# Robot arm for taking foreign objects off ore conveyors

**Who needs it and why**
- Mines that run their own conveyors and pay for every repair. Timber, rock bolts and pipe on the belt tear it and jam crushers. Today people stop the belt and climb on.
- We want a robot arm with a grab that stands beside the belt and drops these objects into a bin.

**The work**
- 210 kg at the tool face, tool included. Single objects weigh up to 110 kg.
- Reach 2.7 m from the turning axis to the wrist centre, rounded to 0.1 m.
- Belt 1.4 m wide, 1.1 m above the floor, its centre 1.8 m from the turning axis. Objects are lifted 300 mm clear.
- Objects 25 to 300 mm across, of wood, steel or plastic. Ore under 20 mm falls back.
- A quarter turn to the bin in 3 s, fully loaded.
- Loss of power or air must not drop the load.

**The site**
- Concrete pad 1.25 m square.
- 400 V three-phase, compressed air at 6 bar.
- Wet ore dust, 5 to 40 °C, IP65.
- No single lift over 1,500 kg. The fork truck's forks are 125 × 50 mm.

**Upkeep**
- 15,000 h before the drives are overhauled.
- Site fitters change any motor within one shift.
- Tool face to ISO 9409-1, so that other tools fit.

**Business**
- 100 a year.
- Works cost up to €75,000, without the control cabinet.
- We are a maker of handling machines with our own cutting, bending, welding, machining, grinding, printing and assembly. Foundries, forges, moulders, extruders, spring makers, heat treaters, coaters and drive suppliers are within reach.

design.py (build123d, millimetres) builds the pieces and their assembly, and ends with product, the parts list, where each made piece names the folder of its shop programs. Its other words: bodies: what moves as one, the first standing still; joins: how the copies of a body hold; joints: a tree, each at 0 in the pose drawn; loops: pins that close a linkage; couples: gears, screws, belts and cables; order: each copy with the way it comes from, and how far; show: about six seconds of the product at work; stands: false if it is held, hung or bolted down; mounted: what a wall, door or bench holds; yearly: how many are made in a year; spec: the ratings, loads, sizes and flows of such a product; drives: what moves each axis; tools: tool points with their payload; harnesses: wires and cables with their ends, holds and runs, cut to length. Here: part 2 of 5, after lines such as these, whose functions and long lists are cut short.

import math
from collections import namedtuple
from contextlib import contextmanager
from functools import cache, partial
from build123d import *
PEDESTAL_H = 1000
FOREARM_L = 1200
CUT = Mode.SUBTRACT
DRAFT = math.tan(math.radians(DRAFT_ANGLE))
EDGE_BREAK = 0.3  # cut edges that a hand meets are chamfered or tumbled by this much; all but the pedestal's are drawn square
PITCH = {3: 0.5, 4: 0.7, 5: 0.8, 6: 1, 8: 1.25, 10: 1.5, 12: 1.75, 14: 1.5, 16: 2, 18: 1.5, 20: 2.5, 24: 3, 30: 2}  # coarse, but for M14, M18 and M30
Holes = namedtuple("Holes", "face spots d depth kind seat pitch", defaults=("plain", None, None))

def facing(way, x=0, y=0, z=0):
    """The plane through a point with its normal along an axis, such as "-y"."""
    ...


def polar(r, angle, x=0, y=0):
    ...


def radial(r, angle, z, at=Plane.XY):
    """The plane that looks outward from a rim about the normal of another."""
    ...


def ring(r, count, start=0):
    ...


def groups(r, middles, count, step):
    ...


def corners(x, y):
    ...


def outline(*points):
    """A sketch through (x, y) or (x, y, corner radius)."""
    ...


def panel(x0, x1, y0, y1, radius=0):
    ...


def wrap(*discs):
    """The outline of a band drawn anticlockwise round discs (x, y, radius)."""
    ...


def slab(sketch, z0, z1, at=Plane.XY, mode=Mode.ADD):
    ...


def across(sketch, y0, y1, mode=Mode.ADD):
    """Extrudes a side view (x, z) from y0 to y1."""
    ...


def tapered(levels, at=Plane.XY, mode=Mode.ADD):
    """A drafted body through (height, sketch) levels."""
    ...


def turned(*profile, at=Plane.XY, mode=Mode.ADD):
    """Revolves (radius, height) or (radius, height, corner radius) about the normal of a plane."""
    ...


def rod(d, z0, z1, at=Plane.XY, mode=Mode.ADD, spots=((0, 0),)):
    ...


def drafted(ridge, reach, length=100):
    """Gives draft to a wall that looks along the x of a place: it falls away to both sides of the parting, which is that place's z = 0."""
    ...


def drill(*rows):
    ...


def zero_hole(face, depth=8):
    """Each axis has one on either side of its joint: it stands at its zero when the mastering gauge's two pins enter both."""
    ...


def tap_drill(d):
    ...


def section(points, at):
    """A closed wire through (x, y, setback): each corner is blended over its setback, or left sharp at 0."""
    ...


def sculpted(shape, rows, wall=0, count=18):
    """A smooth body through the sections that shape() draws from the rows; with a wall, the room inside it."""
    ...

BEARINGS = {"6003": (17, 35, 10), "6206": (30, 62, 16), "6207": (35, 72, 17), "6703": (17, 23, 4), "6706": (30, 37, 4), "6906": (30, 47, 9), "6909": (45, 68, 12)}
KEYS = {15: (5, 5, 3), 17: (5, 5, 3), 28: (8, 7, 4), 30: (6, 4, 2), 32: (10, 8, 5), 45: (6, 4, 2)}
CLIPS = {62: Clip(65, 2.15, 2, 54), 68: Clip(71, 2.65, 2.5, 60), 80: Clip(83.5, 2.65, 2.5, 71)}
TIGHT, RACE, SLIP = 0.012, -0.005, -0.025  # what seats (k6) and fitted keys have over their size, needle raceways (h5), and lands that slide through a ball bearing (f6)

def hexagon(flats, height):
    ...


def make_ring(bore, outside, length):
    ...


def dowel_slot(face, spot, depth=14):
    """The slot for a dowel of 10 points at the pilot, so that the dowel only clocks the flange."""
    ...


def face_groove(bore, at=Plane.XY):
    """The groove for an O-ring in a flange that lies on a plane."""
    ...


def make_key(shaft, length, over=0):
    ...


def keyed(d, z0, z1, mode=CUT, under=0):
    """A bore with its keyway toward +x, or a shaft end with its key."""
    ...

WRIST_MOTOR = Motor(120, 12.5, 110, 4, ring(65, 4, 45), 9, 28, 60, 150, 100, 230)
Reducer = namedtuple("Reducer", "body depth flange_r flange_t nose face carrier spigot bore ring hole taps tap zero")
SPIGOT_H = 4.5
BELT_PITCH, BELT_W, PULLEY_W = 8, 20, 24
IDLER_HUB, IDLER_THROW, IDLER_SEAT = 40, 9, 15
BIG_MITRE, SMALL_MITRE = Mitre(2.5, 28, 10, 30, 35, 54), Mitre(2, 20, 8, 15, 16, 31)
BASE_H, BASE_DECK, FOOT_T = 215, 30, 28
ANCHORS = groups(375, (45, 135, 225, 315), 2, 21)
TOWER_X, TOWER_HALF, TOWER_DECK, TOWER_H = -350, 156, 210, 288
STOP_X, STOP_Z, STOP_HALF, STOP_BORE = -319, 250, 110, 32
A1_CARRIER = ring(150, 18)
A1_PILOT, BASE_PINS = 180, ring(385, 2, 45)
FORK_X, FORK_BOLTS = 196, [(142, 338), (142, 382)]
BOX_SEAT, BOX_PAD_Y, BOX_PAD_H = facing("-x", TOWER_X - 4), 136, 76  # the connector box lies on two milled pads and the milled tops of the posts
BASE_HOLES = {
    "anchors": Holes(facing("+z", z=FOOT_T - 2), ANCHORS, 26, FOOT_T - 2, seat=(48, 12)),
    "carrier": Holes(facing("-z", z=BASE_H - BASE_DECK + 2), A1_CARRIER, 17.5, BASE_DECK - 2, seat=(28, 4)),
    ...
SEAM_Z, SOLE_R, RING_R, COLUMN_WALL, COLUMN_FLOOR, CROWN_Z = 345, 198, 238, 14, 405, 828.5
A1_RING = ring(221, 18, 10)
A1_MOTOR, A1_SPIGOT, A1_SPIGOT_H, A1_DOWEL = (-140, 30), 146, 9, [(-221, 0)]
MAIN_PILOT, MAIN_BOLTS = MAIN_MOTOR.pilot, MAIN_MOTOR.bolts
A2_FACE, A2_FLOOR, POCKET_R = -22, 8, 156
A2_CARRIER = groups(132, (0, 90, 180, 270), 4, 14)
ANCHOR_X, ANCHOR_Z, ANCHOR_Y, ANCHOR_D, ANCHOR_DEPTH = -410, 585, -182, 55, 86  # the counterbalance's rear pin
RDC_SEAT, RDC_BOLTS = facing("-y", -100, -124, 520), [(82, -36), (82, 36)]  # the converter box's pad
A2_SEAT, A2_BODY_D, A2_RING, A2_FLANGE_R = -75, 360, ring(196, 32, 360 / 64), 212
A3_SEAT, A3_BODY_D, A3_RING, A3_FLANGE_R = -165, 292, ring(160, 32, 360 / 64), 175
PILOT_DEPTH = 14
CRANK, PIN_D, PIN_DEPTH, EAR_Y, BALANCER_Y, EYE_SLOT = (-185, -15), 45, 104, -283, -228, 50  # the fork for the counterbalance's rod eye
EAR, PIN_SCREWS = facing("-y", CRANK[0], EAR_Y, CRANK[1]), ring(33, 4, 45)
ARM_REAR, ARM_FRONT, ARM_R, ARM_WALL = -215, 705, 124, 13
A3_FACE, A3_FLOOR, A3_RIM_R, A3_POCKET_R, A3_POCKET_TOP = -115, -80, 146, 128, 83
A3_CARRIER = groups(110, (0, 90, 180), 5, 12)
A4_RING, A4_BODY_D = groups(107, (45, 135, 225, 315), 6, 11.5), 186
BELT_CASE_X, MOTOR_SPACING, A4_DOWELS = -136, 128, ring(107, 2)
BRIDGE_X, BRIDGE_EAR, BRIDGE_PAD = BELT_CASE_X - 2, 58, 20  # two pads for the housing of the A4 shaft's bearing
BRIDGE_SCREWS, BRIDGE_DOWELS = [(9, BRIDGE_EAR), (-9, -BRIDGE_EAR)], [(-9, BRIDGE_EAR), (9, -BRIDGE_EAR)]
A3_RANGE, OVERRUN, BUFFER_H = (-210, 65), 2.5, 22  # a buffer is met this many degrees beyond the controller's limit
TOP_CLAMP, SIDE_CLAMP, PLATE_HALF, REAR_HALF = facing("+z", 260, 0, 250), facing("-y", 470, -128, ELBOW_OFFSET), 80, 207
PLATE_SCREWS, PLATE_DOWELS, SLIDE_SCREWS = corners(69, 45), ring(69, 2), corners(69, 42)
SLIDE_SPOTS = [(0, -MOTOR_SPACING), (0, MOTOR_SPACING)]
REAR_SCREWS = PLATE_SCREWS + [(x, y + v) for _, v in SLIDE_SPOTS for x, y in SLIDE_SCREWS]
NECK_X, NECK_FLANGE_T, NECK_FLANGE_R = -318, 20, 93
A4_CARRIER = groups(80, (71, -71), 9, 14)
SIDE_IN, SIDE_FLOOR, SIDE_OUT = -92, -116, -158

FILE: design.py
CROSS_X, CROSS_SEAT, CROSS_BORE, CROSS_END, CROSS_COLLAR, COLLAR_Y = -203, -56, 76, -53, 80, (-104, -110)  # the cartridge of the cross shafts in the neck
IDLER_X, IDLER_LIFT = {"A5": CROSS_X + 72, "A6": -72}, 13.6  # the tension pulleys, half way through their throw
IDLER_BOSS = 5  # under the A6 pulley's post, where the wall is too thin for a blind hole
IDLER_FEET = {"A5": facing("-y", IDLER_X["A5"] + IDLER_THROW, SIDE_FLOOR, IDLER_LIFT), "A6": facing("-y", IDLER_X["A6"] - IDLER_THROW, SIDE_FLOOR - IDLER_BOSS, IDLER_LIFT)}
NECK_PILOT, KEEPER_T = 130, 3
SUPPORT_FLOOR = SIDE_FLOOR + BEARINGS["6207"][2]  # the A5 input gear's bearing floats in a seat of H7
CROSS_LEAD = 1.6  # the length of the 30 degree lead-in for the cartridge's O-ring
NECK_RECESS = SPIGOT_H + KEEPER_T + 0.25
A5_RANGE = 125
PAD_SEATS = [Plane(Rot(turn, 0, 0) * Rot(0, A5_RANGE + OVERRUN, 0) * Pos(132, 0, -109.2) * Rot(0, 10, 0)) for turn in (0, 180)]  # where the snout meets A5's buffers
NECK_PLUG = facing("-z", -268, 14, -54)
HAND_CARRIER, HAND_RING = groups(60, (65, -65), 6, 22), ring(96, 24, 7.5)
HAND_BODY_D, HAND_FLANGE_R = 170, 106
BALL_R, BALL_RIGHT, BALL_LEFT, SWING_FACE = 108, -62, 76, 165
DOME_SCREWS, DOME_LEAD = ring(97, 4, 20), 1.5
COVER_SCREWS = [polar(79, a) for a in (-100, -35, 35, 100)] + [polar(49, a, CROSS_X) for a in (100, 180, 260)]
# x, right side, left side, half height, corner
NECK_ROWS = [
    (-304, -70, 64, 53, 24),
    (-275, -78, 58, 52, 22),
    (-240, -104, 54, 52, 20),
    (-205, -116, 52, 51, 20),
    (-178, -116, 48, 44, 20),
    (-153, -112, 36, 20, 14),
]


def neck_section(x, right, left, half, corner, wall):
    return section([(left, 0, 0), (left - 5, half, corner), (right + 2, half, corner), (right, 0, 0), (right + 2, -half, corner), (left - 5, -half, corner)], facing("+x", x))


def side_arm(less=0):
    return wrap((0, 0, 86 - less), (CROSS_X, 0, 56.5 - less))


def wrist_outside():
    with BuildPart() as wrist:
        rod(2 * NECK_FLANGE_R, 0, NECK_FLANGE_T + 5, facing("+x", NECK_X))
        drafted(Pos(NECK_X + NECK_FLANGE_T + 3.5, 0), NECK_FLANGE_R + 2)
        tapered([(-SIDE_IN, side_arm(14)), (12 - SIDE_IN, side_arm()), (-SIDE_OUT, side_arm())], Plane.XZ)
        drafted(Pos(0, SIDE_IN - 2) * Rot(0, 0, 90), 90, 260)
        add(sculpted(neck_section, NECK_ROWS, count=12))
        rod(156, SIDE_IN - 10, SIDE_IN, facing("+y"))
        haunch = lambda less: outline((-200 + less, -100 + less / 3), (-104 - less, -100 + less / 3), (-146 - less, -74, 60), (-172 - less, -40 - less), (-200 + less, -40 - less))
        tapered([(-49, haunch(3)), (0, haunch(0)), (49, haunch(3))])  # it blends the neck into the side arm
        for seat in PAD_SEATS:
            turned((0, 0), (14, 0), (25, -11), (0, -11), at=seat)
        turned((0, 0), (11, 0), (13, -6), (0, -6), at=NECK_PLUG)
    return wrist.part


def wrist_room():
    with BuildPart() as room:
        across(wrap((CROSS_X, 0, 40), (NECK_X - 40, 40, 0), (NECK_X - 40, -40, 0)), -56, 40)
        fillet(room.edges().filter_by(lambda e: e.center().X > NECK_X and abs(e.center().Y + 8) > 40), 14)
        slab(panel(CROSS_X + 26, 0, -23, 60, 8), -50, 50, mode=CUT)
        across(side_arm(14), SIDE_OUT - 30, SIDE_FLOOR - 1)
        rod(CROSS_BORE - 6, SIDE_FLOOR - 5, -40, facing("+y", CROSS_X))
        rod(CROSS_BORE + 3, CROSS_END - 1, -36, facing("+y", CROSS_X))
        rod(62, SIDE_FLOOR - 5, SIDE_IN + 25, facing("+y"))
        for seat in PAD_SEATS:  # bosses that keep the buffers' holes blind
            turned((0, 0), (13, 0), (9, -20, 4), (0, -20), at=seat, mode=CUT)
        turned((0, 0), (10.5, 0), (13, -IDLER_BOSS), (0, -IDLER_BOSS), at=IDLER_FEET["A6"], mode=CUT)
    return room.part


WRIST_HOLES = {
    "flange": Holes(facing("+x", NECK_X + NECK_FLANGE_T), A4_CARRIER, 11, NECK_FLANGE_T, seat=(18, 4)),
    "carrier": Holes(facing("-y", y=SIDE_FLOOR), HAND_CARRIER, 11, SIDE_IN - SIDE_FLOOR, seat=(18, 3)),
    "flange reliefs": Holes(facing("-x", NECK_X), A4_CARRIER, 14.5, 5, "stopped"),  # for the heads of the table's screws
    "carrier reliefs": Holes(facing("+y", y=SIDE_IN), HAND_CARRIER, 14.5, 5, "stopped"),
    **{f"{axis} idler": Holes(foot, [(0, 0)], 10, 17, "blind", (22, 3)) for axis, foot in IDLER_FEET.items()},
    **{f"buffer {k + 1}": Holes(seat, [(0, 0)], 6, 10, "blind") for k, seat in enumerate(PAD_SEATS)},
    "oil plug": Holes(NECK_PLUG, [(0, 0)], 10, 15, "through"),  # A4 turns it up to fill and down to drain
    "A4 zero": zero_hole(radial(NECK_FLANGE_R, 180, NECK_FLANGE_T / 2, facing("+x", NECK_X))),
    "A5 zero": zero_hole(facing("+z", 0, -108, 88), 10),
    "cover": Holes(facing("-y", y=SIDE_OUT), COVER_SCREWS, 6, 12, "blind"),
}


def make_wrist_housing():
    with BuildPart() as wrist:
        add(wrist_outside())
        add(wrist_room(), mode=CUT)
        rod(NECK_PILOT, NECK_X, NECK_X + NECK_RECESS, facing("+x"), CUT)
        rod(70, SIDE_FLOOR - 2, SIDE_IN, facing("+y"), CUT)
        seat = BEARINGS["6207"][1] / 2
        turned((0, SIDE_FLOOR - 2), (seat + 2, SIDE_FLOOR - 2), (seat, SIDE_FLOOR), (seat, SUPPORT_FLOOR), (0, SUPPORT_FLOOR), at=facing("+y"), mode=CUT)
        clip = CLIPS[CROSS_COLLAR]
        for d, y0, y1 in ((CROSS_BORE, SIDE_FLOOR, CROSS_END), (CROSS_COLLAR, SIDE_FLOOR - 2, COLLAR_Y[0]), (clip.groove, COLLAR_Y[1] - clip.width, COLLAR_Y[1])):
            rod(d, y0, y1, facing("+y", CROSS_X), CUT)
        turned((0, 0), (CROSS_BORE / 2 + CROSS_LEAD / math.sqrt(3), 0), (CROSS_BORE / 2, CROSS_LEAD), (0, CROSS_LEAD), at=facing("+y", CROSS_X, COLLAR_Y[0]), mode=CUT)
        drill(*WRIST_HOLES.values())
    return wrist.part


def swing_outside():
    with BuildPart() as swing:
        turned((0, BALL_RIGHT), (BALL_R, BALL_RIGHT), (BALL_R, BALL_LEFT), (0, BALL_LEFT), at=facing("+y"))
        turned((0, 20), (80, 22), (98, 75, 60), (100, 115, 80), (HAND_FLANGE_R, 150, 40), (HAND_FLANGE_R, SWING_FACE), (0, SWING_FACE), at=facing("+x"))
    return swing.part


def swing_room():
    with BuildPart() as room:
        rod(HAND_BODY_D - 6, -135, 135, facing("+y"))
        rod(HAND_BODY_D + 4, BALL_RIGHT + PILOT_DEPTH - 2, BALL_LEFT - PILOT_DEPTH + 2, facing("+y"))
        rod(40, 0, 140, facing("+x"))
        rod(HAND_BODY_D - 6, 126, SWING_FACE + 40, facing("+x"))
    return room.part


SWING_HOLES = {
    "A5 ring": Holes(facing("-y", y=BALL_RIGHT), HAND_RING, 8, 20, "blind"),
    "A6 ring": Holes(facing("+x", SWING_FACE), HAND_RING, 8, 20, "blind"),
    "oil plugs": Holes(facing("+y", 134, 99), [(0, -1), (0, 23)], 10, 21, "through", (19, 9)),
    "dome": Holes(facing("+y", y=BALL_LEFT), DOME_SCREWS, 6, 14, "blind"),
    "spot": Holes(radial(105, 67, 133, facing("+x")), [(0, 0)], 12, 5, "stopped"),
}


def make_swing_housing():
    with BuildPart() as swing:
        add(swing_outside())
        add(swing_room(), mode=CUT)
        rod(2 * BALL_R + 4, -120, BALL_RIGHT, facing("+y"), CUT)
        rod(2 * BALL_R + 4, BALL_LEFT, 120, facing("+y"), CUT)
        rod(HAND_BODY_D, BALL_RIGHT, BALL_RIGHT + PILOT_DEPTH, facing("+y"), CUT)
        rod(HAND_BODY_D, BALL_LEFT - PILOT_DEPTH, BALL_LEFT, facing("+y"), CUT)
        turned((0, -DOME_LEAD), (HAND_BODY_D / 2, -DOME_LEAD), (HAND_BODY_D / 2 + DOME_LEAD, 0), (0, 0), at=facing("+y", y=BALL_LEFT), mode=CUT)
        rod(HAND_BODY_D, SWING_FACE - PILOT_DEPTH, SWING_FACE, facing("+x"), CUT)
        rod(62, 124, 130, facing("+x"), CUT)
        rod(48, 60, 130, facing("+x"), CUT)
        drill(*SWING_HOLES.values())
    return swing.part


DOME_RIM, DOME_H, DOME_SPIGOT, DOME_ROOM = 30, 70, 10, 40
DOME_ROOT, DOME_SEAL, DOME_GROOVE = 165.2, (-7, -3), (12, 16)
DOME_HOLES = {
    "screws": Holes(facing("+z", z=24), DOME_SCREWS, 6.6, 24, seat=(13, 22)),
    "jacks": Holes(facing("+z", z=24), groups(97, (110, 290), 2, 20), 6, 24, "through", (17, 22)),
    "oil plug": Holes(facing("+z", -10, 45, DOME_H - 8), [(0, 0)], 12, 22, "through", (22, 9)),
}
DOME_SCALLOPS = [Holes(radial(BALL_R, middle + 8 * k, DOME_GROOVE[0]), [(0, 0)], 8, 3, "stopped") for middle in (-25, 65) for k in range(-2, 3)]


def make_dome():
    with BuildPart() as dome:
        spigot = HAND_BODY_D / 2 - 0.03
        turned((0, DOME_ROOM), (72, DOME_ROOM), (72, -DOME_SPIGOT), (spigot - 1, -DOME_SPIGOT), (spigot, 1 - DOME_SPIGOT), (spigot, 0), (BALL_R, 0),
               (BALL_R, DOME_RIM, 8), (58, DOME_H, 140), (0, DOME_H))
        for root, (z0, z1) in ((DOME_ROOT / 2, DOME_SEAL), (BALL_R - 4, DOME_GROOVE)):
            turned((root, z0), (BALL_R + 1, z0), (BALL_R + 1, z1), (root, z1), mode=CUT)
        drill(*DOME_HOLES.values(), *DOME_SCALLOPS)
    return dome.part


# ---------------------------------------------------------------- plates: an outline, a thickness and holes (diameter, spots)
def plate(sketch, thickness, *holes, windows=()):
    with BuildPart() as part:
        slab(sketch, 0, thickness)
        for window in windows:
            slab(window, 0, thickness, mode=CUT)
        for d, spots in holes:
            rod(d, 0, thickness, mode=CUT, spots=spots)
    return part.part


def disc(d):
    with BuildSketch() as sketch:
        Circle(d / 2)
    return sketch.sketch


# ---------------------------------------------------------------- pedestal
TOP_D, TOP_T, GUSSET_T, GUSSETS = 900, 20, 12, 8
PIPE_D, PIPE_WALL, SOLE_D, SOLE_T = 406.4, 12.5, 1100, 25
TOP_BORE, SOLE_BORE = 350, 120  # the loop of the cable set hangs through the top
FLOOR_HOLES = Holes(facing("+z", z=SOLE_T), ring(490, GUSSETS, 22.5), 26, SOLE_T)
# No machine takes the welded pedestal, so its top stays as rolled, and a pack of shims at each bolt is bedded in filled epoxy and levelled to 0.05 before the base is set down
SHIM_D, SHIM_HOLE, SHIM_T = 100, 25, 2
TOP_LOW = -SHIM_T - TOP_T
PIPE_L = PEDESTAL_H + TOP_LOW - SOLE_T
PIPE_HOLE = Holes(radial(PIPE_D / 2, 79, PIPE_L - 75), [(0, 0)], 42, PIPE_WALL + 2)
TOP_HOLES = {"bolts": Holes(facing("+z", z=TOP_T), ANCHORS, 26, TOP_T), "pins": Holes(facing("+z", z=TOP_T), BASE_PINS, 19.97, TOP_T, "reamed")}


def round_plate(bore, d, thickness, *holes):
    with BuildPart() as part:
        slab(disc(d) - disc(bore), 0, thickness)
        chamfer(part.edges().filter_by(GeomType.CIRCLE), EDGE_BREAK)
        for row in holes:
            rod(row.d, 0, thickness, mode=CUT, spots=row.spots)
    return part.part


def make_pedestal_top():
    return round_plate(TOP_BORE, TOP_D, TOP_T, *TOP_HOLES.values())


def make_pedestal_foot():
    return round_plate(SOLE_BORE, SOLE_D, SOLE_T, FLOOR_HOLES)


def make_pedestal_tube():
    with BuildPart() as tube:
        add(make_ring(PIPE_D - 2 * PIPE_WALL, PIPE_D, PIPE_L))
        drill(PIPE_HOLE)
    return tube.part


def make_gusset():
    return plate(outline((18, 0), (215, 0), (215, 15), (15, 330), (0, 330), (0, 18)), GUSSET_T)


# ---------------------------------------------------------------- on the base
FORK_T, FORK_BEND, FORK_LEG, FORK_TOE = 15, 24, (316, 404), 108  # arm and grab on the forks at 2 g bend the foot with 175 MPa
FORK_KNEE = FOOT_T + FORK_BEND + FORK_T + 2
FORK_FRAME = [(FORK_LEG[0], FORK_KNEE), (FORK_LEG[1], FORK_KNEE), (FORK_LEG[1], 92, 8), (450, 92, 12), (450, 212, 12), (210, 212, 12), (210, 100, 12), (FORK_LEG[0], 92, 8)]
FORK_WINDOW = (232, 428, 120, 190, 8)
BOX_T, BOX_BEND, BOX_REAR, BOX_FRONT, BOX_LOW, BOX_TOP = 3, 3, -455, -292, 33, TOWER_H
BOX_GAP = 4  # to the tower's sides, which stay as cast
X30_Z, X31, AIR_IN = 115, (105, 210), (105, 76)
BOX_WALL_X = BOX_SEAT.origin.X - BOX_T
ENTRIES = {"Power": (0, 50, 32), "Data": (88, 28, 13), "Air": (50, 28, 10)}  # y, the gland plate's hole and the grommet's bore
ENTRY_WINDOW, GASKET_W, GASKET_T, GASKET_SET, RIM_T = (108, 46), 16, 2, 1.6, 5  # half sizes: a hand goes through to the base's clamp and earth screw
GLAND_SCREWS = [(side * y, z) for side in (1, -1) for y, z in ((39, 54), (116, 54), (116, 10))]
WALL_HOLES = Holes(facing("+z", z=BOX_T), [(y, X30_Z + side * z) for side in (1, -1) for y, z in GLAND_SCREWS], 4, BOX_T, "through")
RIM_SCREWS = [(side * y, z) for side in (1, -1) for y, z in ((50, 44), (151, 44), (149, 122), (147, 202), (144, 280), (50, 280))]
RIM_HOLES = Holes(facing("+z", z=RIM_T), RIM_SCREWS, 4, RIM_T, "through")
X30_SCREWS = corners(65, 16)  # heavy-duty housing 24B
PANEL_SCREWS = [(y, X30_Z + z) for y, z in X30_SCREWS]
DOG_T, CAM_T, RING_LOW = 20, 12, 266
SCALLOP_R, SCALLOP_W, SCALLOP_H, DOG_KEY_H, DOG_PLAY = 212, 38, 32, 26, 0.2
A1_PLUGS = [radial(RING_R - 2, angle, z) for angle, z in ((-120, 308), (-40, 324))]  # drain and filler
TUBE_D, TUBE_L, TUBE_COLLAR, TUBE_SEAT, TUBE_SCREWS = 110, 148, 6, BASE_H - 8, ring(63, 4, 45)
TUBE_ROOT, TUBE_GROOVE = 105.2, (86, 90)  # for an O-ring 105 x 3
SLIDER_W, SLIDER_TRAVEL, STOP_ROD_D, STOP_ROD_L, A1_BUFFER_T = 30, 66, STOP_BORE - 0.1, 305, 26


def fork_holes(side):
    return Holes(facing("+z", z=FORK_T), [(x - FORK_X, side * y) for x, y in FORK_BOLTS], 17, FORK_T)


def make_fork_bracket(side=1):
    """Its foot lies on z = 0 and its window's outer face on x = 0."""
    r, t = FORK_BEND, FORK_T
    with BuildPart() as fork:
        across(outline((FORK_TOE - FORK_X, 0), (0, 0, r + t), (0, r + t + 4), (-t, r + t + 4), (-t, t, r), (FORK_TOE - FORK_X, t)), *FORK_LEG)
        slab(outline(*FORK_FRAME), -t, 0, facing("+x", z=-FOOT_T))
        slab(panel(*FORK_WINDOW), -t, 0, facing("+x", z=-FOOT_T), CUT)
        drill(fork_holes(1))
        if side < 0:
            mirror(about=Plane.XZ, mode=Mode.REPLACE)
    return fork.part


def make_fork_bracket_mirrored():
    return make_fork_bracket(-1)


def box_half(z, more=0):
    return TOWER_HALF + BOX_GAP + more - z * DRAFT


def make_connector_hood():
    with BuildPart() as hood:
        inner = [(side * box_half(z), z, *r) for side, z, r in ((1, BOX_LOW, ()), (1, BOX_TOP, (BOX_BEND,)), (-1, BOX_TOP, (BOX_BEND,)), (-1, BOX_LOW, ()))]
        outer = [(math.copysign(box_half(z + BOX_T * len(r), BOX_T), y), z + BOX_T * len(r), *[v + BOX_T for v in r]) for y, z, *r in inner]
        slab(outline(*outer, *inner[::-1]), BOX_REAR, BOX_FRONT, facing("+x"))
        rod(10, 0, BOX_T, BASE_HOLES["stop cover"].face, CUT, BASE_HOLES["stop cover"].spots)
    return hood.part


def box_section(more=0):
    """The room between hood and floor, seen along x."""
    low, top, corner = BOX_LOW + BOX_T - more, BOX_TOP + more, BOX_BEND + max(more, 0)
    return outline((box_half(low, more), low), (box_half(top, more), top, corner), (-box_half(top, more), top, corner), (-box_half(low, more), low))


def make_connector_rim():
    return plate(box_section(), RIM_T, (RIM_HOLES.d, RIM_SCREWS), windows=[box_section(-GASKET_W)])


def make_connector_gasket():
    return plate(box_section(), GASKET_T, (4.5, RIM_SCREWS), windows=[box_section(-GASKET_W)])


def entry_window(more=0):
    y, z = (half + more for half in ENTRY_WINDOW)
    return panel(-y, y, -z, z, 6)


def make_connector_wall():
    feet = [(y, -z) for y, z in BASE_HOLES["box"].spots]
    return plate(box_section() + panel(-ENTRY_WINDOW[0], ENTRY_WINDOW[0], 3, 2 * BOX_LOW), BOX_T, (10, feet), (WALL_HOLES.d, WALL_HOLES.spots), windows=[Pos(0, X30_Z) * entry_window()])


def make_gland_gasket():
    return plate(entry_window(GASKET_W), GASKET_T, (4.5, [(y, z - X30_Z) for y, z in WALL_HOLES.spots]), windows=[entry_window()])


def make_gland_plate():
    """One half. The two close round the cables, with flange sealant in their joint."""
    return plate(entry_window(GASKET_W) & panel(-200, 200, 0, 200), BOX_T, (4.5, GLAND_SCREWS), *[(hole, [(y, 0)]) for y, hole, _ in ENTRIES.values()])


def make_grommet(hole, bore):
    with BuildPart() as grommet:
        r = hole / 2 + 0.4
        turned((bore / 2, -8), (r, -8), (r + 4, -3), (r + 4, 0), (r, 0), (r, BOX_T), (r + 2, BOX_T), (r - 1, BOX_T + 4), (bore / 2, BOX_T + 4))
    return grommet.part


def make_connector_plate():
    return plate(box_section(BOX_T), BOX_T, (4.5, PANEL_SCREWS + RIM_SCREWS), (20, [X31, AIR_IN]), windows=[panel(-56, 56, X30_Z - 17.5, X30_Z + 17.5, 3)])


def make_connector_floor():
    return plate(panel(BOX_REAR, BOX_WALL_X, -box_half(BOX_LOW + BOX_T), box_half(BOX_LOW + BOX_T)), BOX_T)


def make_power_connector():
    with BuildPart() as connector:
        slab(panel(-70, 70, -22, 22, 4), 0, 5)
        slab(panel(-59, 59, -21, 21, 5), 5, 30)
        tapered([(30, panel(-60, 60, -21.5, 21.5, 5)), (92, panel(-54, 54, -21, 21, 8))])
        turned((0, 92), (20, 92), (20, 104), (17, 106), (17, 120), (0, 120))
        slab(panel(-55, 55, -17, 17, 3), -12, 0)
        rod(4.5, 0, 5, mode=CUT, spots=X30_SCREWS)
    return connector.part


def make_bulkhead(d, length):
    with BuildPart() as bulkhead:
        hexagon(27, 7)
        turned((0, -12), (10, -12), (10, 7), (d / 2, 7), (d / 2, length - 3), (d / 2 - 3, length), (0, length))
    return bulkhead.part


def make_panel_nut():
    with BuildPart() as nut:
        hexagon(24, 4)
        rod(20, 0, 4, mode=CUT)
    return nut.part


def make_a1_case():
    with BuildPart() as case:
        pilot, top = A1_SPIGOT / 2 - 0.02, SEAM_Z + A1_SPIGOT_H
        turned((186, BASE_H + 5), (205, BASE_H + 5), (205, RING_LOW), (RING_R - 1, RING_LOW), (RING_R, RING_LOW + 1), (RING_R, SEAM_Z - 1.5), (RING_R - 1.5, SEAM_Z),
               (pilot, SEAM_Z), (pilot, top - 1), (pilot - 1, top), (66, top), (65, top - 2), (65, SEAM_Z - 10), (57, SEAM_Z - 10),
               (57, SEAM_Z - 14), (186, SEAM_Z - 14), (186, 275), (174, 275), (174, 255), (186, 255))
        with Locations((0, 0, RING_LOW + SCALLOP_H / 2)), PolarLocations(SCALLOP_R + 15, len(A1_RING)):
            Box(30, SCALLOP_W, SCALLOP_H, mode=CUT)
        rod(17.5, RING_LOW, SEAM_Z, mode=CUT, spots=A1_RING)
        rod(50, SEAM_Z - 14, SEAM_Z, mode=CUT, spots=[A1_MOTOR])
        rod(68, SEAM_Z - 10, SEAM_Z, mode=CUT, spots=[A1_MOTOR])
        dowel_slot(facing("+z", z=SEAM_Z), *A1_DOWEL)
        drill(zero_hole(radial(205, -90, BASE_H + 18)), *[Holes(face, [(0, 0)], 10, 52, "through", (18, 3)) for face in A1_PLUGS])
    return case.part


def make_a1_carrier():
    with BuildPart() as carrier:
        pilot = A1_PILOT / 2 - 0.06
        turned((TUBE_D / 2, TUBE_SEAT + 3), (TUBE_D / 2 + 1, TUBE_SEAT), (pilot - 1, TUBE_SEAT), (pilot, TUBE_SEAT + 1), (pilot, BASE_H), (185.95, BASE_H), (185.95, 254.95), (173.95, 254.95),
               (173.95, 275.05), (185.95, 275.05), (185.95, 300), (TUBE_D / 2, 300))
        rod(5, TUBE_SEAT, TUBE_SEAT + 14, mode=CUT, spots=TUBE_SCREWS)
        rod(16, BASE_H, BASE_H + 30, mode=CUT, spots=A1_CARRIER)
    return carrier.part


def make_cable_tube():
    """It guards the cables, and is the inner wall of A1's oil room: the centre seal runs on its top end."""
    with BuildPart() as tube:
        r, root, (low, high) = TUBE_D / 2 - 0.03, TUBE_ROOT / 2, TUBE_GROOVE
        turned((53, 0), (69, 0), (69, TUBE_COLLAR), (r, TUBE_COLLAR), (r, low), (root, low), (root, high), (r, high), (r, TUBE_L - 2), (r - 1, TUBE_L), (52, TUBE_L), (49, TUBE_L - 3), (49, 4))
        rod(5.5, 0, TUBE_COLLAR, mode=CUT, spots=TUBE_SCREWS)
    return tube.part


def dog_keys():
    half = (SCALLOP_W - DOG_PLAY) / 2
    return [Rot(0, 0, side * 360 / len(A1_RING)) * panel(SCALLOP_R + DOG_PLAY / 2, RING_R, -half, half, 2) for side in (1, -1)]


def make_stop_dog():
    """Two keys in the scallops of the reducer's case take the blow, and the screws only hold it up."""
    with BuildPart() as dog:
        half = [(300, 20, 4), (262, 20, 10), (*polar(RING_R + 4, 25.6), 3), polar(200, 25.6)]
        add(plate(outline(*half, *[(x, -y, *r) for x, y, *r in half[::-1]]) - disc(414), DOG_T, (17.5, [A1_RING[0], A1_RING[-1]])))
        for sketch in dog_keys():
            slab(sketch, DOG_T, DOG_T + DOG_KEY_H)
    return dog.part


def stop_block(reach):
    return panel(-26, reach, TOWER_DECK + 1 - STOP_Z, TOWER_H - 4 - STOP_Z, 6)


def make_stop_slider():  # the trailing stop lets A1 pass 180 degrees either way
    return plate(stop_block(51), SLIDER_W, (STOP_BORE + 0.1, [(0, 0)]))


def make_a1_buffer():
    return plate(stop_block(26), A1_BUFFER_T, (STOP_ROD_D - 0.5, [(0, 0)]))


def make_stop_rod(stock=0):
    with BuildPart() as pin:
        r, end = STOP_ROD_D / 2, STOP_ROD_L / 2
        turned((0, -end), (r - 0.8, -end), (r + stock, 2 - end), (r + stock, end - 2), (r - 0.8, end), (0, end))
    return pin.part


def make_stop_cam():
    return plate(outline((184, -8), (178, -44), (169, -72), (197, -84, 6), (250, -6, 12), (250, 13, 5), (222, 13, 10), (209, 35, 6), (180, 35), (184, 8)),
                 CAM_T, (13.5, [A2_RING[0], *A2_RING[-2:]]))


def make_buffer(d, height, thread, stud):
    with BuildPart() as buffer:
        turned((0, -stud), (thread / 2, -stud), (thread / 2, 0), (d / 2, 0), (d / 2, height, 2), (0, height))
    return buffer.part


def make_hose_guide():
    with BuildPart() as guide:
        turned((0, -10), (5, -10), (5, 0), (9, 0), (6, 5), (0, 5))
        turned((14, -4, 2), (19, -4, 2), (19, 4, 2), (14, 4, 2), at=facing("+x", z=20))
    return guide.part


def make_clamp(bore, height):
    """A cable clamp on a post with an M10 stud; the cables run along x."""
    with BuildPart() as clamp:
        turned((0, -10), (5, -10), (5, 0), (11, 0), (11, height - bore / 2), (0, height - bore / 2))
        rod(bore + 16, -14, 14, facing("+x", z=height))
        rod(bore, -14, 14, facing("+x", z=height), CUT)
    return clamp.part


# ---------------------------------------------------------------- counterbalance, along z from its rear pin
BARREL_D, BARREL_BORE, BARREL_FROM, BARREL_L, BARREL_SEAT = 80, 63, 46, 250, 6
BLOCK_W, HEAD_T, HEAD_HALF, VESSEL_X = 84, 50, 132, 104
HEAD_Z = BARREL_FROM + BARREL_L - BARREL_SEAT
TIE_RODS = corners(37, 30)
ROD_D, ROD_L, ROD_THREAD, PISTON_L, EYE_W, EYE_NECK = 36, 426, 32, 30, 44, 76
ROD_FLATS, ROD_FLATS_Z, ROD_NECK, ROD_RELIEF = 30, (ROD_L - 28, ROD_L - 8), 20, 6
JOURNAL_D, BUSH_WALL, PIN_PLAY, SEAT_PLAY, PIN_HEAD = 60, 2.5, 0.04, 0.02, 10  # the journals are f7, the anchor pin's seat g6
JOURNAL_L, PIN_WELL, PULLER_D, PULLER_L = ANCHOR_Y - BALANCER_Y + BLOCK_W / 2 + 1, 46, 30, 24
PISTON_GROOVES = {"guide ring": (58, 4, 13.7), "seal": (54.5, 19, 24)}  # root, from, to
GUIDE_PLAY, PISTON_PLAY = 0.2, 0.4  # in the barrel, on the diameter: warm, the PTFE guide ring takes up 0.14 of its play
CHAMBER, ROD_SEAL, WIPER, LEAD_IN = (56, 27), (46, 10), (46, 7), (1.1, 4)
BARREL_GROOVE, GLAND_T = (66.2, 73, 1.9), 26  # groove for an O-ring 68 x 2.5
CRANK_PIN_HOLES = {"screws": Holes(facing("+z", z=PIN_HEAD), PIN_SCREWS, 9, PIN_HEAD), "puller": Holes(facing("+z", z=PIN_HEAD), [(0, 0)], 12, 18, "blind")}
GLAND_HOLES = {"tie rods": Holes(facing("+z", z=GLAND_T), TIE_RODS, 13, GLAND_T)}
EYE_HOLES = {"tie rods": Holes(facing("+z", z=BARREL_FROM + BARREL_SEAT), TIE_RODS, 12, 20, "blind"),
             "vent": Holes(facing("+z", 20, 0, BARREL_FROM), [(0, 0)], 6, 9, "stopped"),
             "air way": Holes(facing("-y", 20, -BLOCK_W / 2, 38), [(0, 0)], 5, BLOCK_W / 2, "stopped"),
             "breather": Holes(facing("-y", 20, -BLOCK_W / 2, 38), [(0, 0)], 6, 9, "blind")}
HEAD_PORTS = {"Filling coupling": (facing("-x", -HEAD_HALF, 0, 20), HEAD_HALF - 26), "Burst disc": (facing("+x", HEAD_HALF, 0, 20), HEAD_HALF - 26),
              "Pressure gauge": (facing("-y", -70, -BLOCK_W / 2 - 2, 20), BLOCK_W / 2 + 2)}  # ISO 9974-1, M14 x 1.5, and the length of each one's oil way
HEAD_HOLES = {
    "tie rods": Holes(facing("+z", z=HEAD_T), TIE_RODS, 13, HEAD_T),
    **{f"{name} way": Holes(face, [(0, 0)], 8.5, depth, "stopped") for name, (face, depth) in HEAD_PORTS.items()},
    **{name: Holes(face, [(0, 0)], 14, 14.5, "blind", pitch=PITCH[14]) for name, (face, _) in HEAD_PORTS.items()},
    "vessels": Holes(facing("-z"), [(VESSEL_X, 0), (-VESSEL_X, 0)], 18, 17, "blind", pitch=PITCH[18]),
}

ROD_EYE_HOLES = {"rod": Holes(facing("-z", z=-EYE_NECK), [(0, 0)], 24, ROD_THREAD + 3, "blind"),
                 "set screw": Holes(facing("-y", 0, -EYE_W / 2, 20 - EYE_NECK), [(0, 0)], 8, 12, "through")}


def make_balancer_eye():
    with BuildPart() as eye:
        top = BARREL_FROM + BARREL_SEAT
        across(wrap((0, 0, 55), (50, top - 5, 5), (-50, top - 5, 5)), -BLOCK_W / 2, BLOCK_W / 2)
        rod(JOURNAL_D + 2 * BUSH_WALL, -BLOCK_W / 2, BLOCK_W / 2, facing("+y"), CUT)
        rod(BARREL_D + 0.1, BARREL_FROM, top, mode=CUT)
        drill(*EYE_HOLES.values())
    return eye.part


def make_balancer_barrel(stock=0):
    with BuildPart() as barrel:
        r, (flare, length) = BARREL_BORE / 2, LEAD_IN
        end = [(r - stock, length * (1 + stock / flare)), (r + flare, 0), (BARREL_D / 2, 0)]
        turned(*end, *[(x, BARREL_L - z) for x, z in end[::-1]])
    return barrel.part


def make_balancer_head():
    with BuildPart() as head:
        slab(panel(-HEAD_HALF, HEAD_HALF, -BLOCK_W / 2 - 2, BLOCK_W / 2 + 2, 14), 0, HEAD_T)
        for d, z0, z1 in ((BARREL_D + 0.1, 0, BARREL_SEAT), (CHAMBER[0], 0, CHAMBER[1]), (ROD_D + 1, 0, HEAD_T), (ROD_SEAL[0], HEAD_T - ROD_SEAL[1], HEAD_T)):
            rod(d, z0, z1, mode=CUT)
        add(Pos(0, 0, BARREL_SEAT) * make_ring(*BARREL_GROOVE), mode=CUT)
        drill(*HEAD_HOLES.values())
    return head.part


def make_rod_gland():
    """It guides the rod, carries the wiper, and holds the rod seal in against the oil."""
    with BuildPart() as gland:
        add(plate(panel(-52, 52, -BLOCK_W / 2 - 2, BLOCK_W / 2 + 2, 14), GLAND_T, (ROD_D + 0.1, [(0, 0)]), (13, TIE_RODS)))
        rod(WIPER[0], GLAND_T - WIPER[1], GLAND_T, mode=CUT)
    return gland.part


def make_port_fitting(d, low, top):
    with BuildPart() as fitting:
        hexagon(19, 8)
        turned((0, -12), (7, -12), (7, 8), (8, 8), (8, low), (d / 2, low), (d / 2, top, 1), (0, top))
    return fitting.part


def make_piston_rod(stock=0):
    """Held by its flats, it is tightened in its eye to 450 N m with thread lock: 105 kN, twice the greatest pull."""
    with BuildPart() as piston:
        r, shank = (BARREL_BORE - PISTON_PLAY) / 2, ROD_D / 2 + stock
        turned((0, 0), (r - 1, 0), (r, 2), (r, PISTON_L), (shank, PISTON_L), (shank, ROD_L - 4), (ROD_D / 2 - 1.4, ROD_L),
               (12, ROD_L), (12, ROD_L + ROD_THREAD - 2), (10, ROD_L + ROD_THREAD), (0, ROD_L + ROD_THREAD))
        for root, z0, z1 in PISTON_GROOVES.values():
            add(Pos(0, 0, z0) * make_ring(root, BARREL_BORE, z1 - z0), mode=CUT)
        if not stock:
            with Locations((0, 0, ROD_L + ROD_RELIEF / 2)):
                Torus((ROD_NECK + ROD_RELIEF) / 2, ROD_RELIEF / 2, mode=CUT)
            for turn in (0, 180):
                slab(Rot(0, 0, turn) * panel(-ROD_D, ROD_D, ROD_FLATS / 2, ROD_D), *ROD_FLATS_Z, mode=CUT)
    return piston.part


def make_rod_eye():
    with BuildPart() as eye:
        across(wrap((0, 0, 40), (-17, 5 - EYE_NECK, 5), (17, 5 - EYE_NECK, 5)), -EYE_W / 2, EYE_W / 2)
        rod(PIN_D + 2 * BUSH_WALL, -EYE_W / 2, EYE_W / 2, facing("+y"), CUT)
        drill(*ROD_EYE_HOLES.values())
    return eye.part


def make_anchor_pin(stock=0):
    """It slides into the column, and a screw through its middle clamps its shoulder there. A puller's thread in its head draws it out again."""
    with BuildPart() as pin:
        seat, journal, tip = (ANCHOR_D - SEAT_PLAY) / 2 + stock, (JOURNAL_D - PIN_PLAY) / 2 + stock, 1 - JOURNAL_L - ANCHOR_DEPTH
        turned((8.75, tip), (ANCHOR_D / 2 - 1, tip), (seat, tip + 3), (seat, -JOURNAL_L), (JOURNAL_D / 2 - 0.4, -JOURNAL_L), (journal, 1.5 - JOURNAL_L), (journal, 0),
               (39, 0), (39, PIN_HEAD - 1), (38, PIN_HEAD), (8.75, PIN_HEAD))
        for d, depth in ((tap_drill(PULLER_D), PIN_WELL), (PULLER_D, PULLER_L)):
            rod(d, PIN_HEAD - depth, PIN_HEAD, mode=CUT)
    return pin.part


def make_crank_pin(stock=0):
    """It lies in both cheeks of the link arm's fork, and its flange is screwed to the outer one."""
    with BuildPart() as pin:
        r, tip = (PIN_D - PIN_PLAY) / 2 + stock, 1 - PIN_DEPTH
        turned((0, tip), (PIN_D / 2 - 1, tip), (r, tip + 2), (r, 0), (42, 0), (42, PIN_HEAD - 1), (41, PIN_HEAD), (0, PIN_HEAD))
        if not stock:
            drill(*CRANK_PIN_HOLES.values())
    return pin.part


def make_accumulator():
    with BuildPart() as vessel:
        hexagon(32, 18)
        turned((0, -14), (9, -14), (9, 18), (16, 18), (60.5, 36, 44), (60.5, 168, 48), (14, 178), (14, 190), (0, 190))
    return vessel.part


# ---------------------------------------------------------------- resolver converter
RDC_L, RDC_W, RDC_H, RDC_WALL, RDC_FLOOR, RDC_POST, LID_T = 196, 132, 32, 9, 5, 12, 3
RDC_EAR = 24  # the box is screwed on by an ear clear of the counterbalance, and lifts out upward on its cables
LID_GROOVE = (1.2, 3, 2)  # from the room, wide, deep
BOARD_L, BOARD_W, BOARD_T, BOARD_Y = 170, 70, 1.6, -18
BOARD_SCREWS = corners(80, 12)
RDC_PORTS, RDC_PORT_Z = [22 * k for k in range(-3, 4)], 18
PORTS = ("R6", "R5", "R4", "R3", "R1", "data", "R2")  # the board's headers J1 to J7, from the rear
RDC_HOLES = {
    "seat": Holes(facing("+z", RDC_EAR, 0, RDC_H), RDC_BOLTS, 6.6, RDC_H),
    "board": Holes(facing("+z", 0, BOARD_Y, RDC_POST), BOARD_SCREWS, 3, 7, "blind"),
    "glands": Holes(facing("+y", 0, RDC_W / 2, RDC_PORT_Z), [(x, 0) for x in RDC_PORTS], 12, RDC_WALL, "through", pitch=1.5),
    "lid": Holes(facing("+z", z=RDC_H), corners(RDC_L / 2 - 6, RDC_W / 2 - 6), 4, 9, "blind"),
}


def resolver_nets(k):
    """The eight pins of a resolver's header: each pair lies on a pin of the first row and the one behind it."""
    return ["EXC_P", f"SIN{k}_P", f"COS{k}_P", f"TEMP{k}", "EXC_N", f"SIN{k}_N", f"COS{k}_N", "GND"]


def make_converter_box():
    with BuildPart() as box:
        x, y = RDC_L / 2, RDC_W / 2
        slab(panel(-x, x + RDC_EAR - 6, -y, y, 6), 0, RDC_H)
        slab(converter_room(sum(LID_GROOVE[:2])) - converter_room(LID_GROOVE[0]), RDC_H - LID_GROOVE[2], RDC_H, mode=CUT)
        slab(converter_room(), RDC_POST, RDC_H, mode=CUT)
        slab(converter_well(), RDC_FLOOR, RDC_POST, mode=CUT)
        drill(*RDC_HOLES.values())
    return box.part


def converter_room(more=0):
    x, y = RDC_L / 2 - RDC_WALL + more, RDC_W / 2 - RDC_WALL + more
    return panel(-x, x, -y, y, 7 + more)


def make_lid_seal():
    return plate(converter_room(sum(LID_GROOVE[:2])), 3, windows=[converter_room(LID_GROOVE[0])])


def converter_well():
    """The room under the board, between the two ledges that it is screwed to."""
    x, y = RDC_L / 2 - RDC_WALL, RDC_W / 2 - RDC_WALL
    half = [(74, -y, 7), (74, 22, 3), (x, 22, 7), (x, y, 7)]
    return outline(*half, *[(-u, v, r) for u, v, r in half[::-1]])


def make_converter_lid():
    return plate(panel(-RDC_L / 2, RDC_L / 2, -RDC_W / 2, RDC_W / 2, 6), LID_T, (4.5, RDC_HOLES["lid"].spots))


def make_converter_board():
    pegs = [(x + step, BOARD_W / 2 - 4.7) for port, x in zip(PORTS, RDC_PORTS) for step in ((0,) if port == "data" else (-2.35, 2.35))]  # Micro-Fit headers
    return plate(panel(-BOARD_L / 2, BOARD_L / 2, -BOARD_W / 2, BOARD_W / 2), BOARD_T, (3.2, BOARD_SCREWS), (3, pegs))


# ---------------------------------------------------------------- wrist drive
A2_REDUCER = Reducer(A2_BODY_D, 62, A2_FLANGE_R, 30, 364, A2_FACE - A2_SEAT, 330, MAIN_PILOT, 50, A2_RING, 13.5, A2_CARRIER, 16, -90)
A3_REDUCER = Reducer(A3_BODY_D, 57, A3_FLANGE_R, 25, 296, A3_FACE - A3_SEAT, 264, MAIN_PILOT, 50, A3_RING, 11, A3_CARRIER, 12, None)
EXTENSION_L, BULKHEAD, EXTENSION_SEAM = 120, (27, 58), (43.7, 45)
A4_SEAT = ARM_FRONT + EXTENSION_L
A4_REDUCER = Reducer(A4_BODY_D, 55, 118, 20, 192, FOREARM_L + NECK_X - A4_SEAT, 178, NECK_PILOT, 62, A4_RING, 11, A4_CARRIER, 10, 180)
HAND_REDUCER = Reducer(HAND_BODY_D, 28, HAND_FLANGE_R, 18, 174, 30, 150, 70, 42, HAND_RING, 9, HAND_CARRIER, 10, 90)
PLATE_T, PULLEY_WAY, SLIDE_TRAVEL, SLIDE_SEAL = 8, 84, (-4, 3), 102  # each belt motor's slide goes in to take its belt, and out to tension it
LANTERN_L, LANTERN_BORE, COUPLING_L, COUPLING_HUB = 80, 70, 70, 24
REAR_TEETH, WRIST_TEETH = 28, 22
THRUST_T, END_FLOAT = 4, 0.1  # a needle thrust bearing with both its washers
DRY_WASHER_T, RUNNER_T = 1.5, 2.75  # between the pulleys of the two cross shafts
A5_BELT_X, A4_BELT_X, COUPLING_X, A5_BELT_Y = -211, -183, -216, SIDE_FLOOR - 3
A6_BELT_Y = A5_BELT_Y - PULLEY_W - DRY_WASHER_T - RUNNER_T - END_FLOAT
CROSS = FOREARM_L + CROSS_X
BRIDGE_T, BRIDGE_LIP = 20, 3
A4_BEARING_X, A5_BEARING_X = BRIDGE_X - BRIDGE_LIP - BEARINGS["6909"][2], FOREARM_L + NECK_X + SPIGOT_H - BEARINGS["6906"][2]
A4_GEAR_BACK, A4_GEAR_SEAL = -76, 37  # from the reducer's seat
A4_GEAR_SHRINK = 0.03  # its bore (P6) is so much under size: 0.02 to 0.06 tight on the shaft's k6
# With this second bearing of the A4 shaft, the three long shafts first whirl at 6,400 rpm, a third above their top speed.
A4_FRONT_BEARING_X = A4_SEAT + A4_GEAR_BACK - BEARINGS["6909"][2]
# Each wrist belt is set to 300 N a span. Both pull on overhung pulleys: two 6206 carry them at the cross shafts, and a 6207 at the A5 input gear
CROSS_BEARINGS, CROSS_SEAL = (-CROSS_SEAT, 92), 109
CROSS_CLIP, CROSS_ROOT, CROSS_GROOVE = CROSS_BEARINGS[0] - CLIPS[62].width, 71.2, (94, 98)  # the groove is for an O-ring 71 x 3
SUPPORT_WASHER = (35.1, 45, 2.5)
A5_SUPPORT = -A5_BELT_Y - SUPPORT_WASHER[2] - BEARINGS["6207"][2]
# A shaft lies along z from start, in steps of (diameter, end); each key is (middle, length).
# A tube has a seat (rear depth, front depth) in each end, with needle bearings down to the depths cups and lip rings down to the depths lips.
Shaft = namedtuple("Shaft", "start steps keys bore seats cups lips", defaults=(0, (), (), ()))
# The three long ones don't fit the lathe: rings are shrunk on for their bearings' shoulders, and their pinions are pressed on flush
SEAT_STEP, STOP_RING_L, STOP_RINGS = 1, 6, {"A4": (44.96, 52), "A5": (29.97, 35)}
A4_END, A5_END, A4_SEATS, A5_SEATS = 790, CROSS - BIG_MITRE.front, (220, 120), (260, 260)  # a steady bearing lies on the floor of each of these seats
SHAFT_RELIEF, RELIEF_RAMP, LAND_L = 0.3, 3, 24


def relieved(d, race_end, steadies, end):
    """The steps of a shaft that is pushed in through steady bearings: its rear raceway and a land for each of them are f6, and the rest is thinner."""
    lands = [step for x in steadies for step in ((d - SHAFT_RELIEF, x - LAND_L / 2), (d + SLIP, x + LAND_L / 2))]
    return [(d + SLIP, race_end), *lands, (d - SHAFT_RELIEF, end)]


SHAFTS = {
    "A4 shaft": Shaft(A4_BELT_X, [(45 + TIGHT, BRIDGE_X + STOP_RING_L), (44.97, A4_FRONT_BEARING_X - STOP_RING_L - 1), (45 + TIGHT, A4_END)], [(A4_BELT_X + 13, 18), (774, 18)],
                      36, A4_SEATS, (44, 0), ((52, 31), ())),
    "A5 shaft": Shaft(A5_BELT_X, [*relieved(30, -120, (A4_BELT_X + A4_SEATS[0], A4_END - A4_SEATS[1]), 850), (30 + RACE, A5_BEARING_X - STOP_RING_L), (30 + TIGHT, A5_END)],
                      [(A5_BELT_X + 12, 18), (CROSS - 45, 16)], 22, A5_SEATS, (17, 14), ((24, 4), (17,))),
    "A6 shaft": Shaft(COUPLING_X - COUPLING_HUB, [*relieved(17, -175, (A5_BELT_X + A5_SEATS[0], A5_END - A5_SEATS[1]), 935), (17 + RACE, CROSS - SMALL_MITRE.back),
                                                  (17 + TIGHT, CROSS - SMALL_MITRE.front)], [(COUPLING_X - 12, 12), (CROSS - 23.5, 12)]),
    "Cross tube": Shaft(BIG_MITRE.front, [(30 + TIGHT, BEARINGS["6206"][2] - CROSS_SEAT), (36, CROSS_BEARINGS[1]), (30 + TIGHT, PULLEY_W - A5_BELT_Y)], [(45, 16), (12 - A5_BELT_Y, 18)],
                        22, (14, 17), (14, 17), ((), (4,))),
    "Cross shaft": Shaft(SMALL_MITRE.front, [(15 + TIGHT, SMALL_MITRE.back), (17 + RACE, -A6_BELT_Y), (15 + TIGHT, PULLEY_W - A6_BELT_Y)], [(23.5, 12), (12 - A6_BELT_Y, 12)]),
    "Pinion shaft": Shaft(SMALL_MITRE.front, [(15 + TIGHT, SMALL_MITRE.back), (17 + TIGHT, 139), (15 + TIGHT, 175)], [(23.5, 12), (162, 12)]),
}
# Needles and lip rings run on these, so they are hardened from and to there.
RACEWAYS = {"A5 shaft": (A4_BELT_X + 22, A4_BELT_X + 57), "A6 shaft": (COUPLING_X + 2, CROSS - SMALL_MITRE.back - 2), "Cross shaft": (SMALL_MITRE.back + 2, -A6_BELT_Y - 2)}
# The shaft seals that keep the oil from the belts run on these: hardened from and to there, to so many HRC, and plunge-ground (DIN 3760)
SEAL_TRACKS = {"A5 shaft": (A4_SEAT + A4_GEAR_SEAL - 5, A5_BEARING_X - STOP_RING_L, 60), "Cross tube": (CROSS_SEAL - 1, CROSS_SEAL + 9, 56)}
SHAFT_LEAD = (0.3, 1)  # the lead-in of each end and shoulder
THRUST_TUBE, THRUST_L, GEAR_SPACER_L = (31, 35), CROSS_X - BIG_MITRE.back - NECK_X - SPIGOT_H, -CROSS_SEAT - BIG_MITRE.back
BEARING_SPACER, BEARING_SPACER_L = (56, 61.9), CROSS_BEARINGS[1] - CROSS_BEARINGS[0] - BEARINGS["6206"][2]
PLATE_HOLES = {"lantern": Holes(facing("+z", z=PLATE_T), WRIST_MOTOR.bolts, 8, PLATE_T, "through"), "dowels": Holes(facing("+z", z=PLATE_T), PLATE_DOWELS, 6.03, PLATE_T, "reamed")}
BRIDGE_HOLES = {"screws": Holes(facing("+z", z=BRIDGE_T), BRIDGE_SCREWS, 9, BRIDGE_T), "dowels": Holes(facing("+z", z=BRIDGE_T), BRIDGE_DOWELS, 6.03, BRIDGE_T, "reamed")}
LANTERN_HOLES = {"screws": Holes(facing("+z", z=LANTERN_L), WRIST_MOTOR.bolts, 9, LANTERN_L),
                 "clamp screw": Holes(facing("-x", -WRIST_MOTOR.side / 2, 20, 54), [(0, 0)], 12, 37, "through")}
EXTENSION_HOLES = {"screws": Holes(facing("+z", z=EXTENSION_L), A4_RING, 11, EXTENSION_L),
                   "dowels": Holes(facing("-z"), A4_DOWELS, 10.03, 14, "dowel"),
                   "hose clamp": Holes(Plane(origin=(120, 0, 80), x_dir=(0, 1, 1), z_dir=(1, 0, 0)), [(0, 0)], 10, 13, "blind", (26, 5)),
                   "filler": Holes(facing("+y", 0, 112, 72), [(0, 0)], 10, 20, "through", (20, 12)),
                   "drain": Holes(facing("-y", 0, -112, 72), [(0, 0)], 10, 20, "through", (20, 12)),
                   "leak check": Holes(facing("-y", 0, -112, 20), [(0, 0)], 10, 24, "through", (20, 13))}
FLANGE_T, TOOL_BOLTS, TOOL_DOWEL = 20, ring(80, 6, 30), [(80, 0)]  # ISO 9409-1-160-6-M10
FLANGE_HOLES = {
    "carrier": Holes(facing("+z", z=9), HAND_CARRIER, 11, 9, seat=(17, 11)),
    "tool": Holes(facing("+z", z=FLANGE_T), TOOL_BOLTS, 10, FLANGE_T, "through"),
    "dowel": Holes(facing("+z", z=FLANGE_T), TOOL_DOWEL, 10, FLANGE_T, "reamed"),
    "zero": zero_hole(radial(100, HAND_REDUCER.zero, FLANGE_T / 2)),
}


def shaft_steps(s):
    """(diameter, from, to) of each step."""
    return [(d, z0, z1) for (d, z1), z0 in zip(s.steps, [s.start] + [z for _, z in s.steps])]


def shaft_keys(s):
    """(the seat's size, middle, length) of each key."""
    return [(next(round(d) for d, z in s.steps if z > middle), middle, length) for middle, length in s.keys]


def shaft_lands(s, stock=0):
    """The outline (radius, z) of each step, with a lead-in at the shaft's ends, out of each relief, and where a raceway or bearing seat rises from a seat of 15."""
    steps, (drop, length) = shaft_steps(s), SHAFT_LEAD
    for k, (d, z0, z1) in enumerate(steps):
        r, rises = d / 2 + stock, (round(steps[0][0]), round(d)) == (15, 17)
        if math.isclose(round(d) - d, SHAFT_RELIEF):
            z0, z1 = z0 + RELIEF_RAMP, z1 - RELIEF_RAMP
        yield ([(r - drop, z0), (r, z0 + length)] if rises or k == 0 else [(r, z0)]) + ([(r, z1 - length), (r - drop, z1)] if rises or k == len(steps) - 1 else [(r, z1)])


def shaft_seats(s):
    end = s.steps[-1][1]
    return [(s.start, s.start + s.seats[0]), (end - s.seats[1], end)] if s.bore else []


def make_shaft(name, stock=0):
    s = SHAFTS[name]
    with BuildPart() as shaft:
        turned((s.bore / 2, s.start), *sum(shaft_lands(s, stock), []), (s.bore / 2, s.steps[-1][1]))
        if not stock:
            for z0, z1 in shaft_seats(s):
                rod(s.bore + SEAT_STEP, z0, z1, mode=CUT)
            for d, middle, length in shaft_keys(s):
                add(key_place(d, middle) * make_key(d, length), mode=CUT)
    return shaft.part


def key_place(d, middle):
    return Plane(origin=(d / 2 - KEYS[d][2], 0, middle), x_dir=(0, 0, 1), z_dir=(1, 0, 0)).location


def make_thrust_sleeve(length=THRUST_L):
    return make_ring(*THRUST_TUBE, length)


def make_shoulder_ring(axis):
    return make_ring(*STOP_RINGS[axis], STOP_RING_L)


def make_bearing_spacer():
    return make_ring(*BEARING_SPACER, BEARING_SPACER_L)


def make_bearing_keeper():
    """It lies in the neck's pilot, and keeps the A5 shaft's bearing in the A4 carrier."""
    return plate(disc(NECK_PILOT - 0.6), KEEPER_T, (42, [(0, 0)]))


def make_bearing_bridge():
    with BuildPart() as bridge:
        _, seat, width = BEARINGS["6909"]
        slab(wrap((0, 0, 42), (0, BRIDGE_EAR, 19), (0, 0, 42), (0, -BRIDGE_EAR, 19)), 0, BRIDGE_T)
        rod(seat - 6, 0, BRIDGE_LIP, mode=CUT)
        rod(seat, BRIDGE_LIP, BRIDGE_T, mode=CUT)
        rod(CLIPS[seat].groove, BRIDGE_LIP + width, BRIDGE_LIP + width + CLIPS[seat].width, mode=CUT)
        drill(*BRIDGE_HOLES.values())
    return bridge.part


def make_cross_cartridge():
    """Both cross shafts are built into it on the bench, gears and all. Their bearings lie between a circlip and the shoulder that takes the gears' thrust; the neck holds a shaft seal 30 x 47 x 7."""
    with BuildPart() as cartridge:
        r, collar, seat, seal, clip = CROSS_BORE / 2 - 0.02, CROSS_COLLAR / 2 - 0.2, BEARINGS["6206"][1] / 2, 47 / 2, CLIPS[62]
        nose, land, low, high, shoulder, end = CROSS_BEARINGS[0] - 7, 4 - CROSS_SEAT, -COLLAR_Y[0], -COLLAR_Y[1], CROSS_BEARINGS[1] + BEARINGS["6206"][2], CROSS_SEAL + 8
        turned((seat + 0.5, nose), (r - 1, nose), (r - 1, land - 2), (r, land), (r, low), (collar, low), (collar, high), (30, high), (30, end), (seal + 0.5, end), (seal, end - 1),
               (seal, shoulder), (seat, shoulder), (seat, nose + 1))
        add(Pos(0, 0, CROSS_GROOVE[0]) * make_ring(CROSS_ROOT, CROSS_BORE, CROSS_GROOVE[1] - CROSS_GROOVE[0]), mode=CUT)
        rod(clip.groove, CROSS_CLIP, CROSS_CLIP + clip.width, mode=CUT)
    return cartridge.part


def make_motor_plate():
    with BuildPart() as part:
        add(plate(panel(-PLATE_HALF, PLATE_HALF, -205, 205, 8), PLATE_T, (9, REAR_SCREWS), (PULLEY_WAY + 4, SLIDE_SPOTS), (WRIST_MOTOR.pilot, [(0, 0)])))
        for spot in SLIDE_SPOTS:
            face_groove(SLIDE_SEAL, facing("-z", *spot, PLATE_T))
        drill(*PLATE_HOLES.values())
    return part.part


def make_motor_slide():
    """Its y points away from the A4 line."""
    with BuildPart() as slide:
        slots = [wrap(*[(x, y - step, 4.5) for step in SLIDE_TRAVEL]) for x, y in SLIDE_SCREWS]
        add(plate(panel(-PLATE_HALF, PLATE_HALF, -62, 62, 8), PLATE_T, (PULLEY_WAY, [(0, 0)]), windows=slots))
        rod(WRIST_MOTOR.pilot, PLATE_T - WRIST_MOTOR.spigot - 0.5, PLATE_T, mode=CUT)
        drill(PLATE_HOLES["lantern"])
    return slide.part


def make_motor_lantern():
    with BuildPart() as lantern:
        half = WRIST_MOTOR.side / 2
        slab(panel(-half, half, -half, half, 10), 0, LANTERN_L)
        rod(WRIST_MOTOR.pilot - 0.08, -4, 0)
        rod(WRIST_MOTOR.pilot, LANTERN_L - 5, LANTERN_L, mode=CUT)
        rod(LANTERN_BORE, -4, LANTERN_L, mode=CUT)
        drill(*LANTERN_HOLES.values())
    return lantern.part


def make_coupling():
    """Its bellows takes up what the aluminium arm grows more than the A6 shaft."""
    with BuildPart() as coupling:
        far = COUPLING_L - COUPLING_HUB
        turned((0, 0), (28, 0), *[(28 - 3 * (k % 2), COUPLING_HUB + (far - COUPLING_HUB) * k / 8) for k in range(9)], (28, COUPLING_L), (0, COUPLING_L))
        rod(46, COUPLING_HUB, far, mode=CUT)
        keyed(WRIST_MOTOR.shaft, 0, COUPLING_HUB)
        keyed(17, far, COUPLING_L)
        for z in (0, far + 6):
            slab(panel(-1, 1, -28, 0), z, z + COUPLING_HUB - 6, mode=CUT)
    return coupling.part


def make_arm_extension():
    """Its bulkhead closes the A4 reducer's oil room with a shaft seal 60 x 75 x 8; behind that, the A4 shaft's front bearing floats in a seat of H7."""
    with BuildPart() as extension:
        r, seat, (back, front), (low, high) = A4_BODY_D / 2, BEARINGS["6909"][1] / 2, BULKHEAD, EXTENSION_SEAM
        turned((r - 4, 0), (ARM_R - 1, 0), (ARM_R, 1), (ARM_R, high), (119, EXTENSION_L - 1), (118, EXTENSION_L), (r + 1, EXTENSION_L), (r, EXTENSION_L - 1), (r, front),
               (38.2, front), (37.5, front - 1), (37.5, front - 9), (seat, front - 9), (seat, back + 2), (seat + 1, back), (r - 4, back))
        turned((ARM_R - 0.7, low), (ARM_R, low), (ARM_R, high), (ARM_R - 0.7, high), mode=CUT)
        drill(*EXTENSION_HOLES.values())
    return extension.part


def make_a4_input():
    """It is shrunk on the A4 shaft against the inner ring of the front bearing, and its spur teeth slide in the reducer as the arm grows; its front holds the A5 shaft's seal."""
    with BuildPart() as sleeve:
        back = A4_GEAR_BACK
        turned((23.5, back), (26, back), (26, back + 1), (29.2, back + 1), (30, back + 3), (30, 41), (29, 44), (21, 44), (21, A4_GEAR_SEAL), (19, A4_GEAR_SEAL), (19, back + 5))
        keyed(45, back, A4_END - A4_SEAT, under=A4_GEAR_SHRINK)
    return sleeve.part
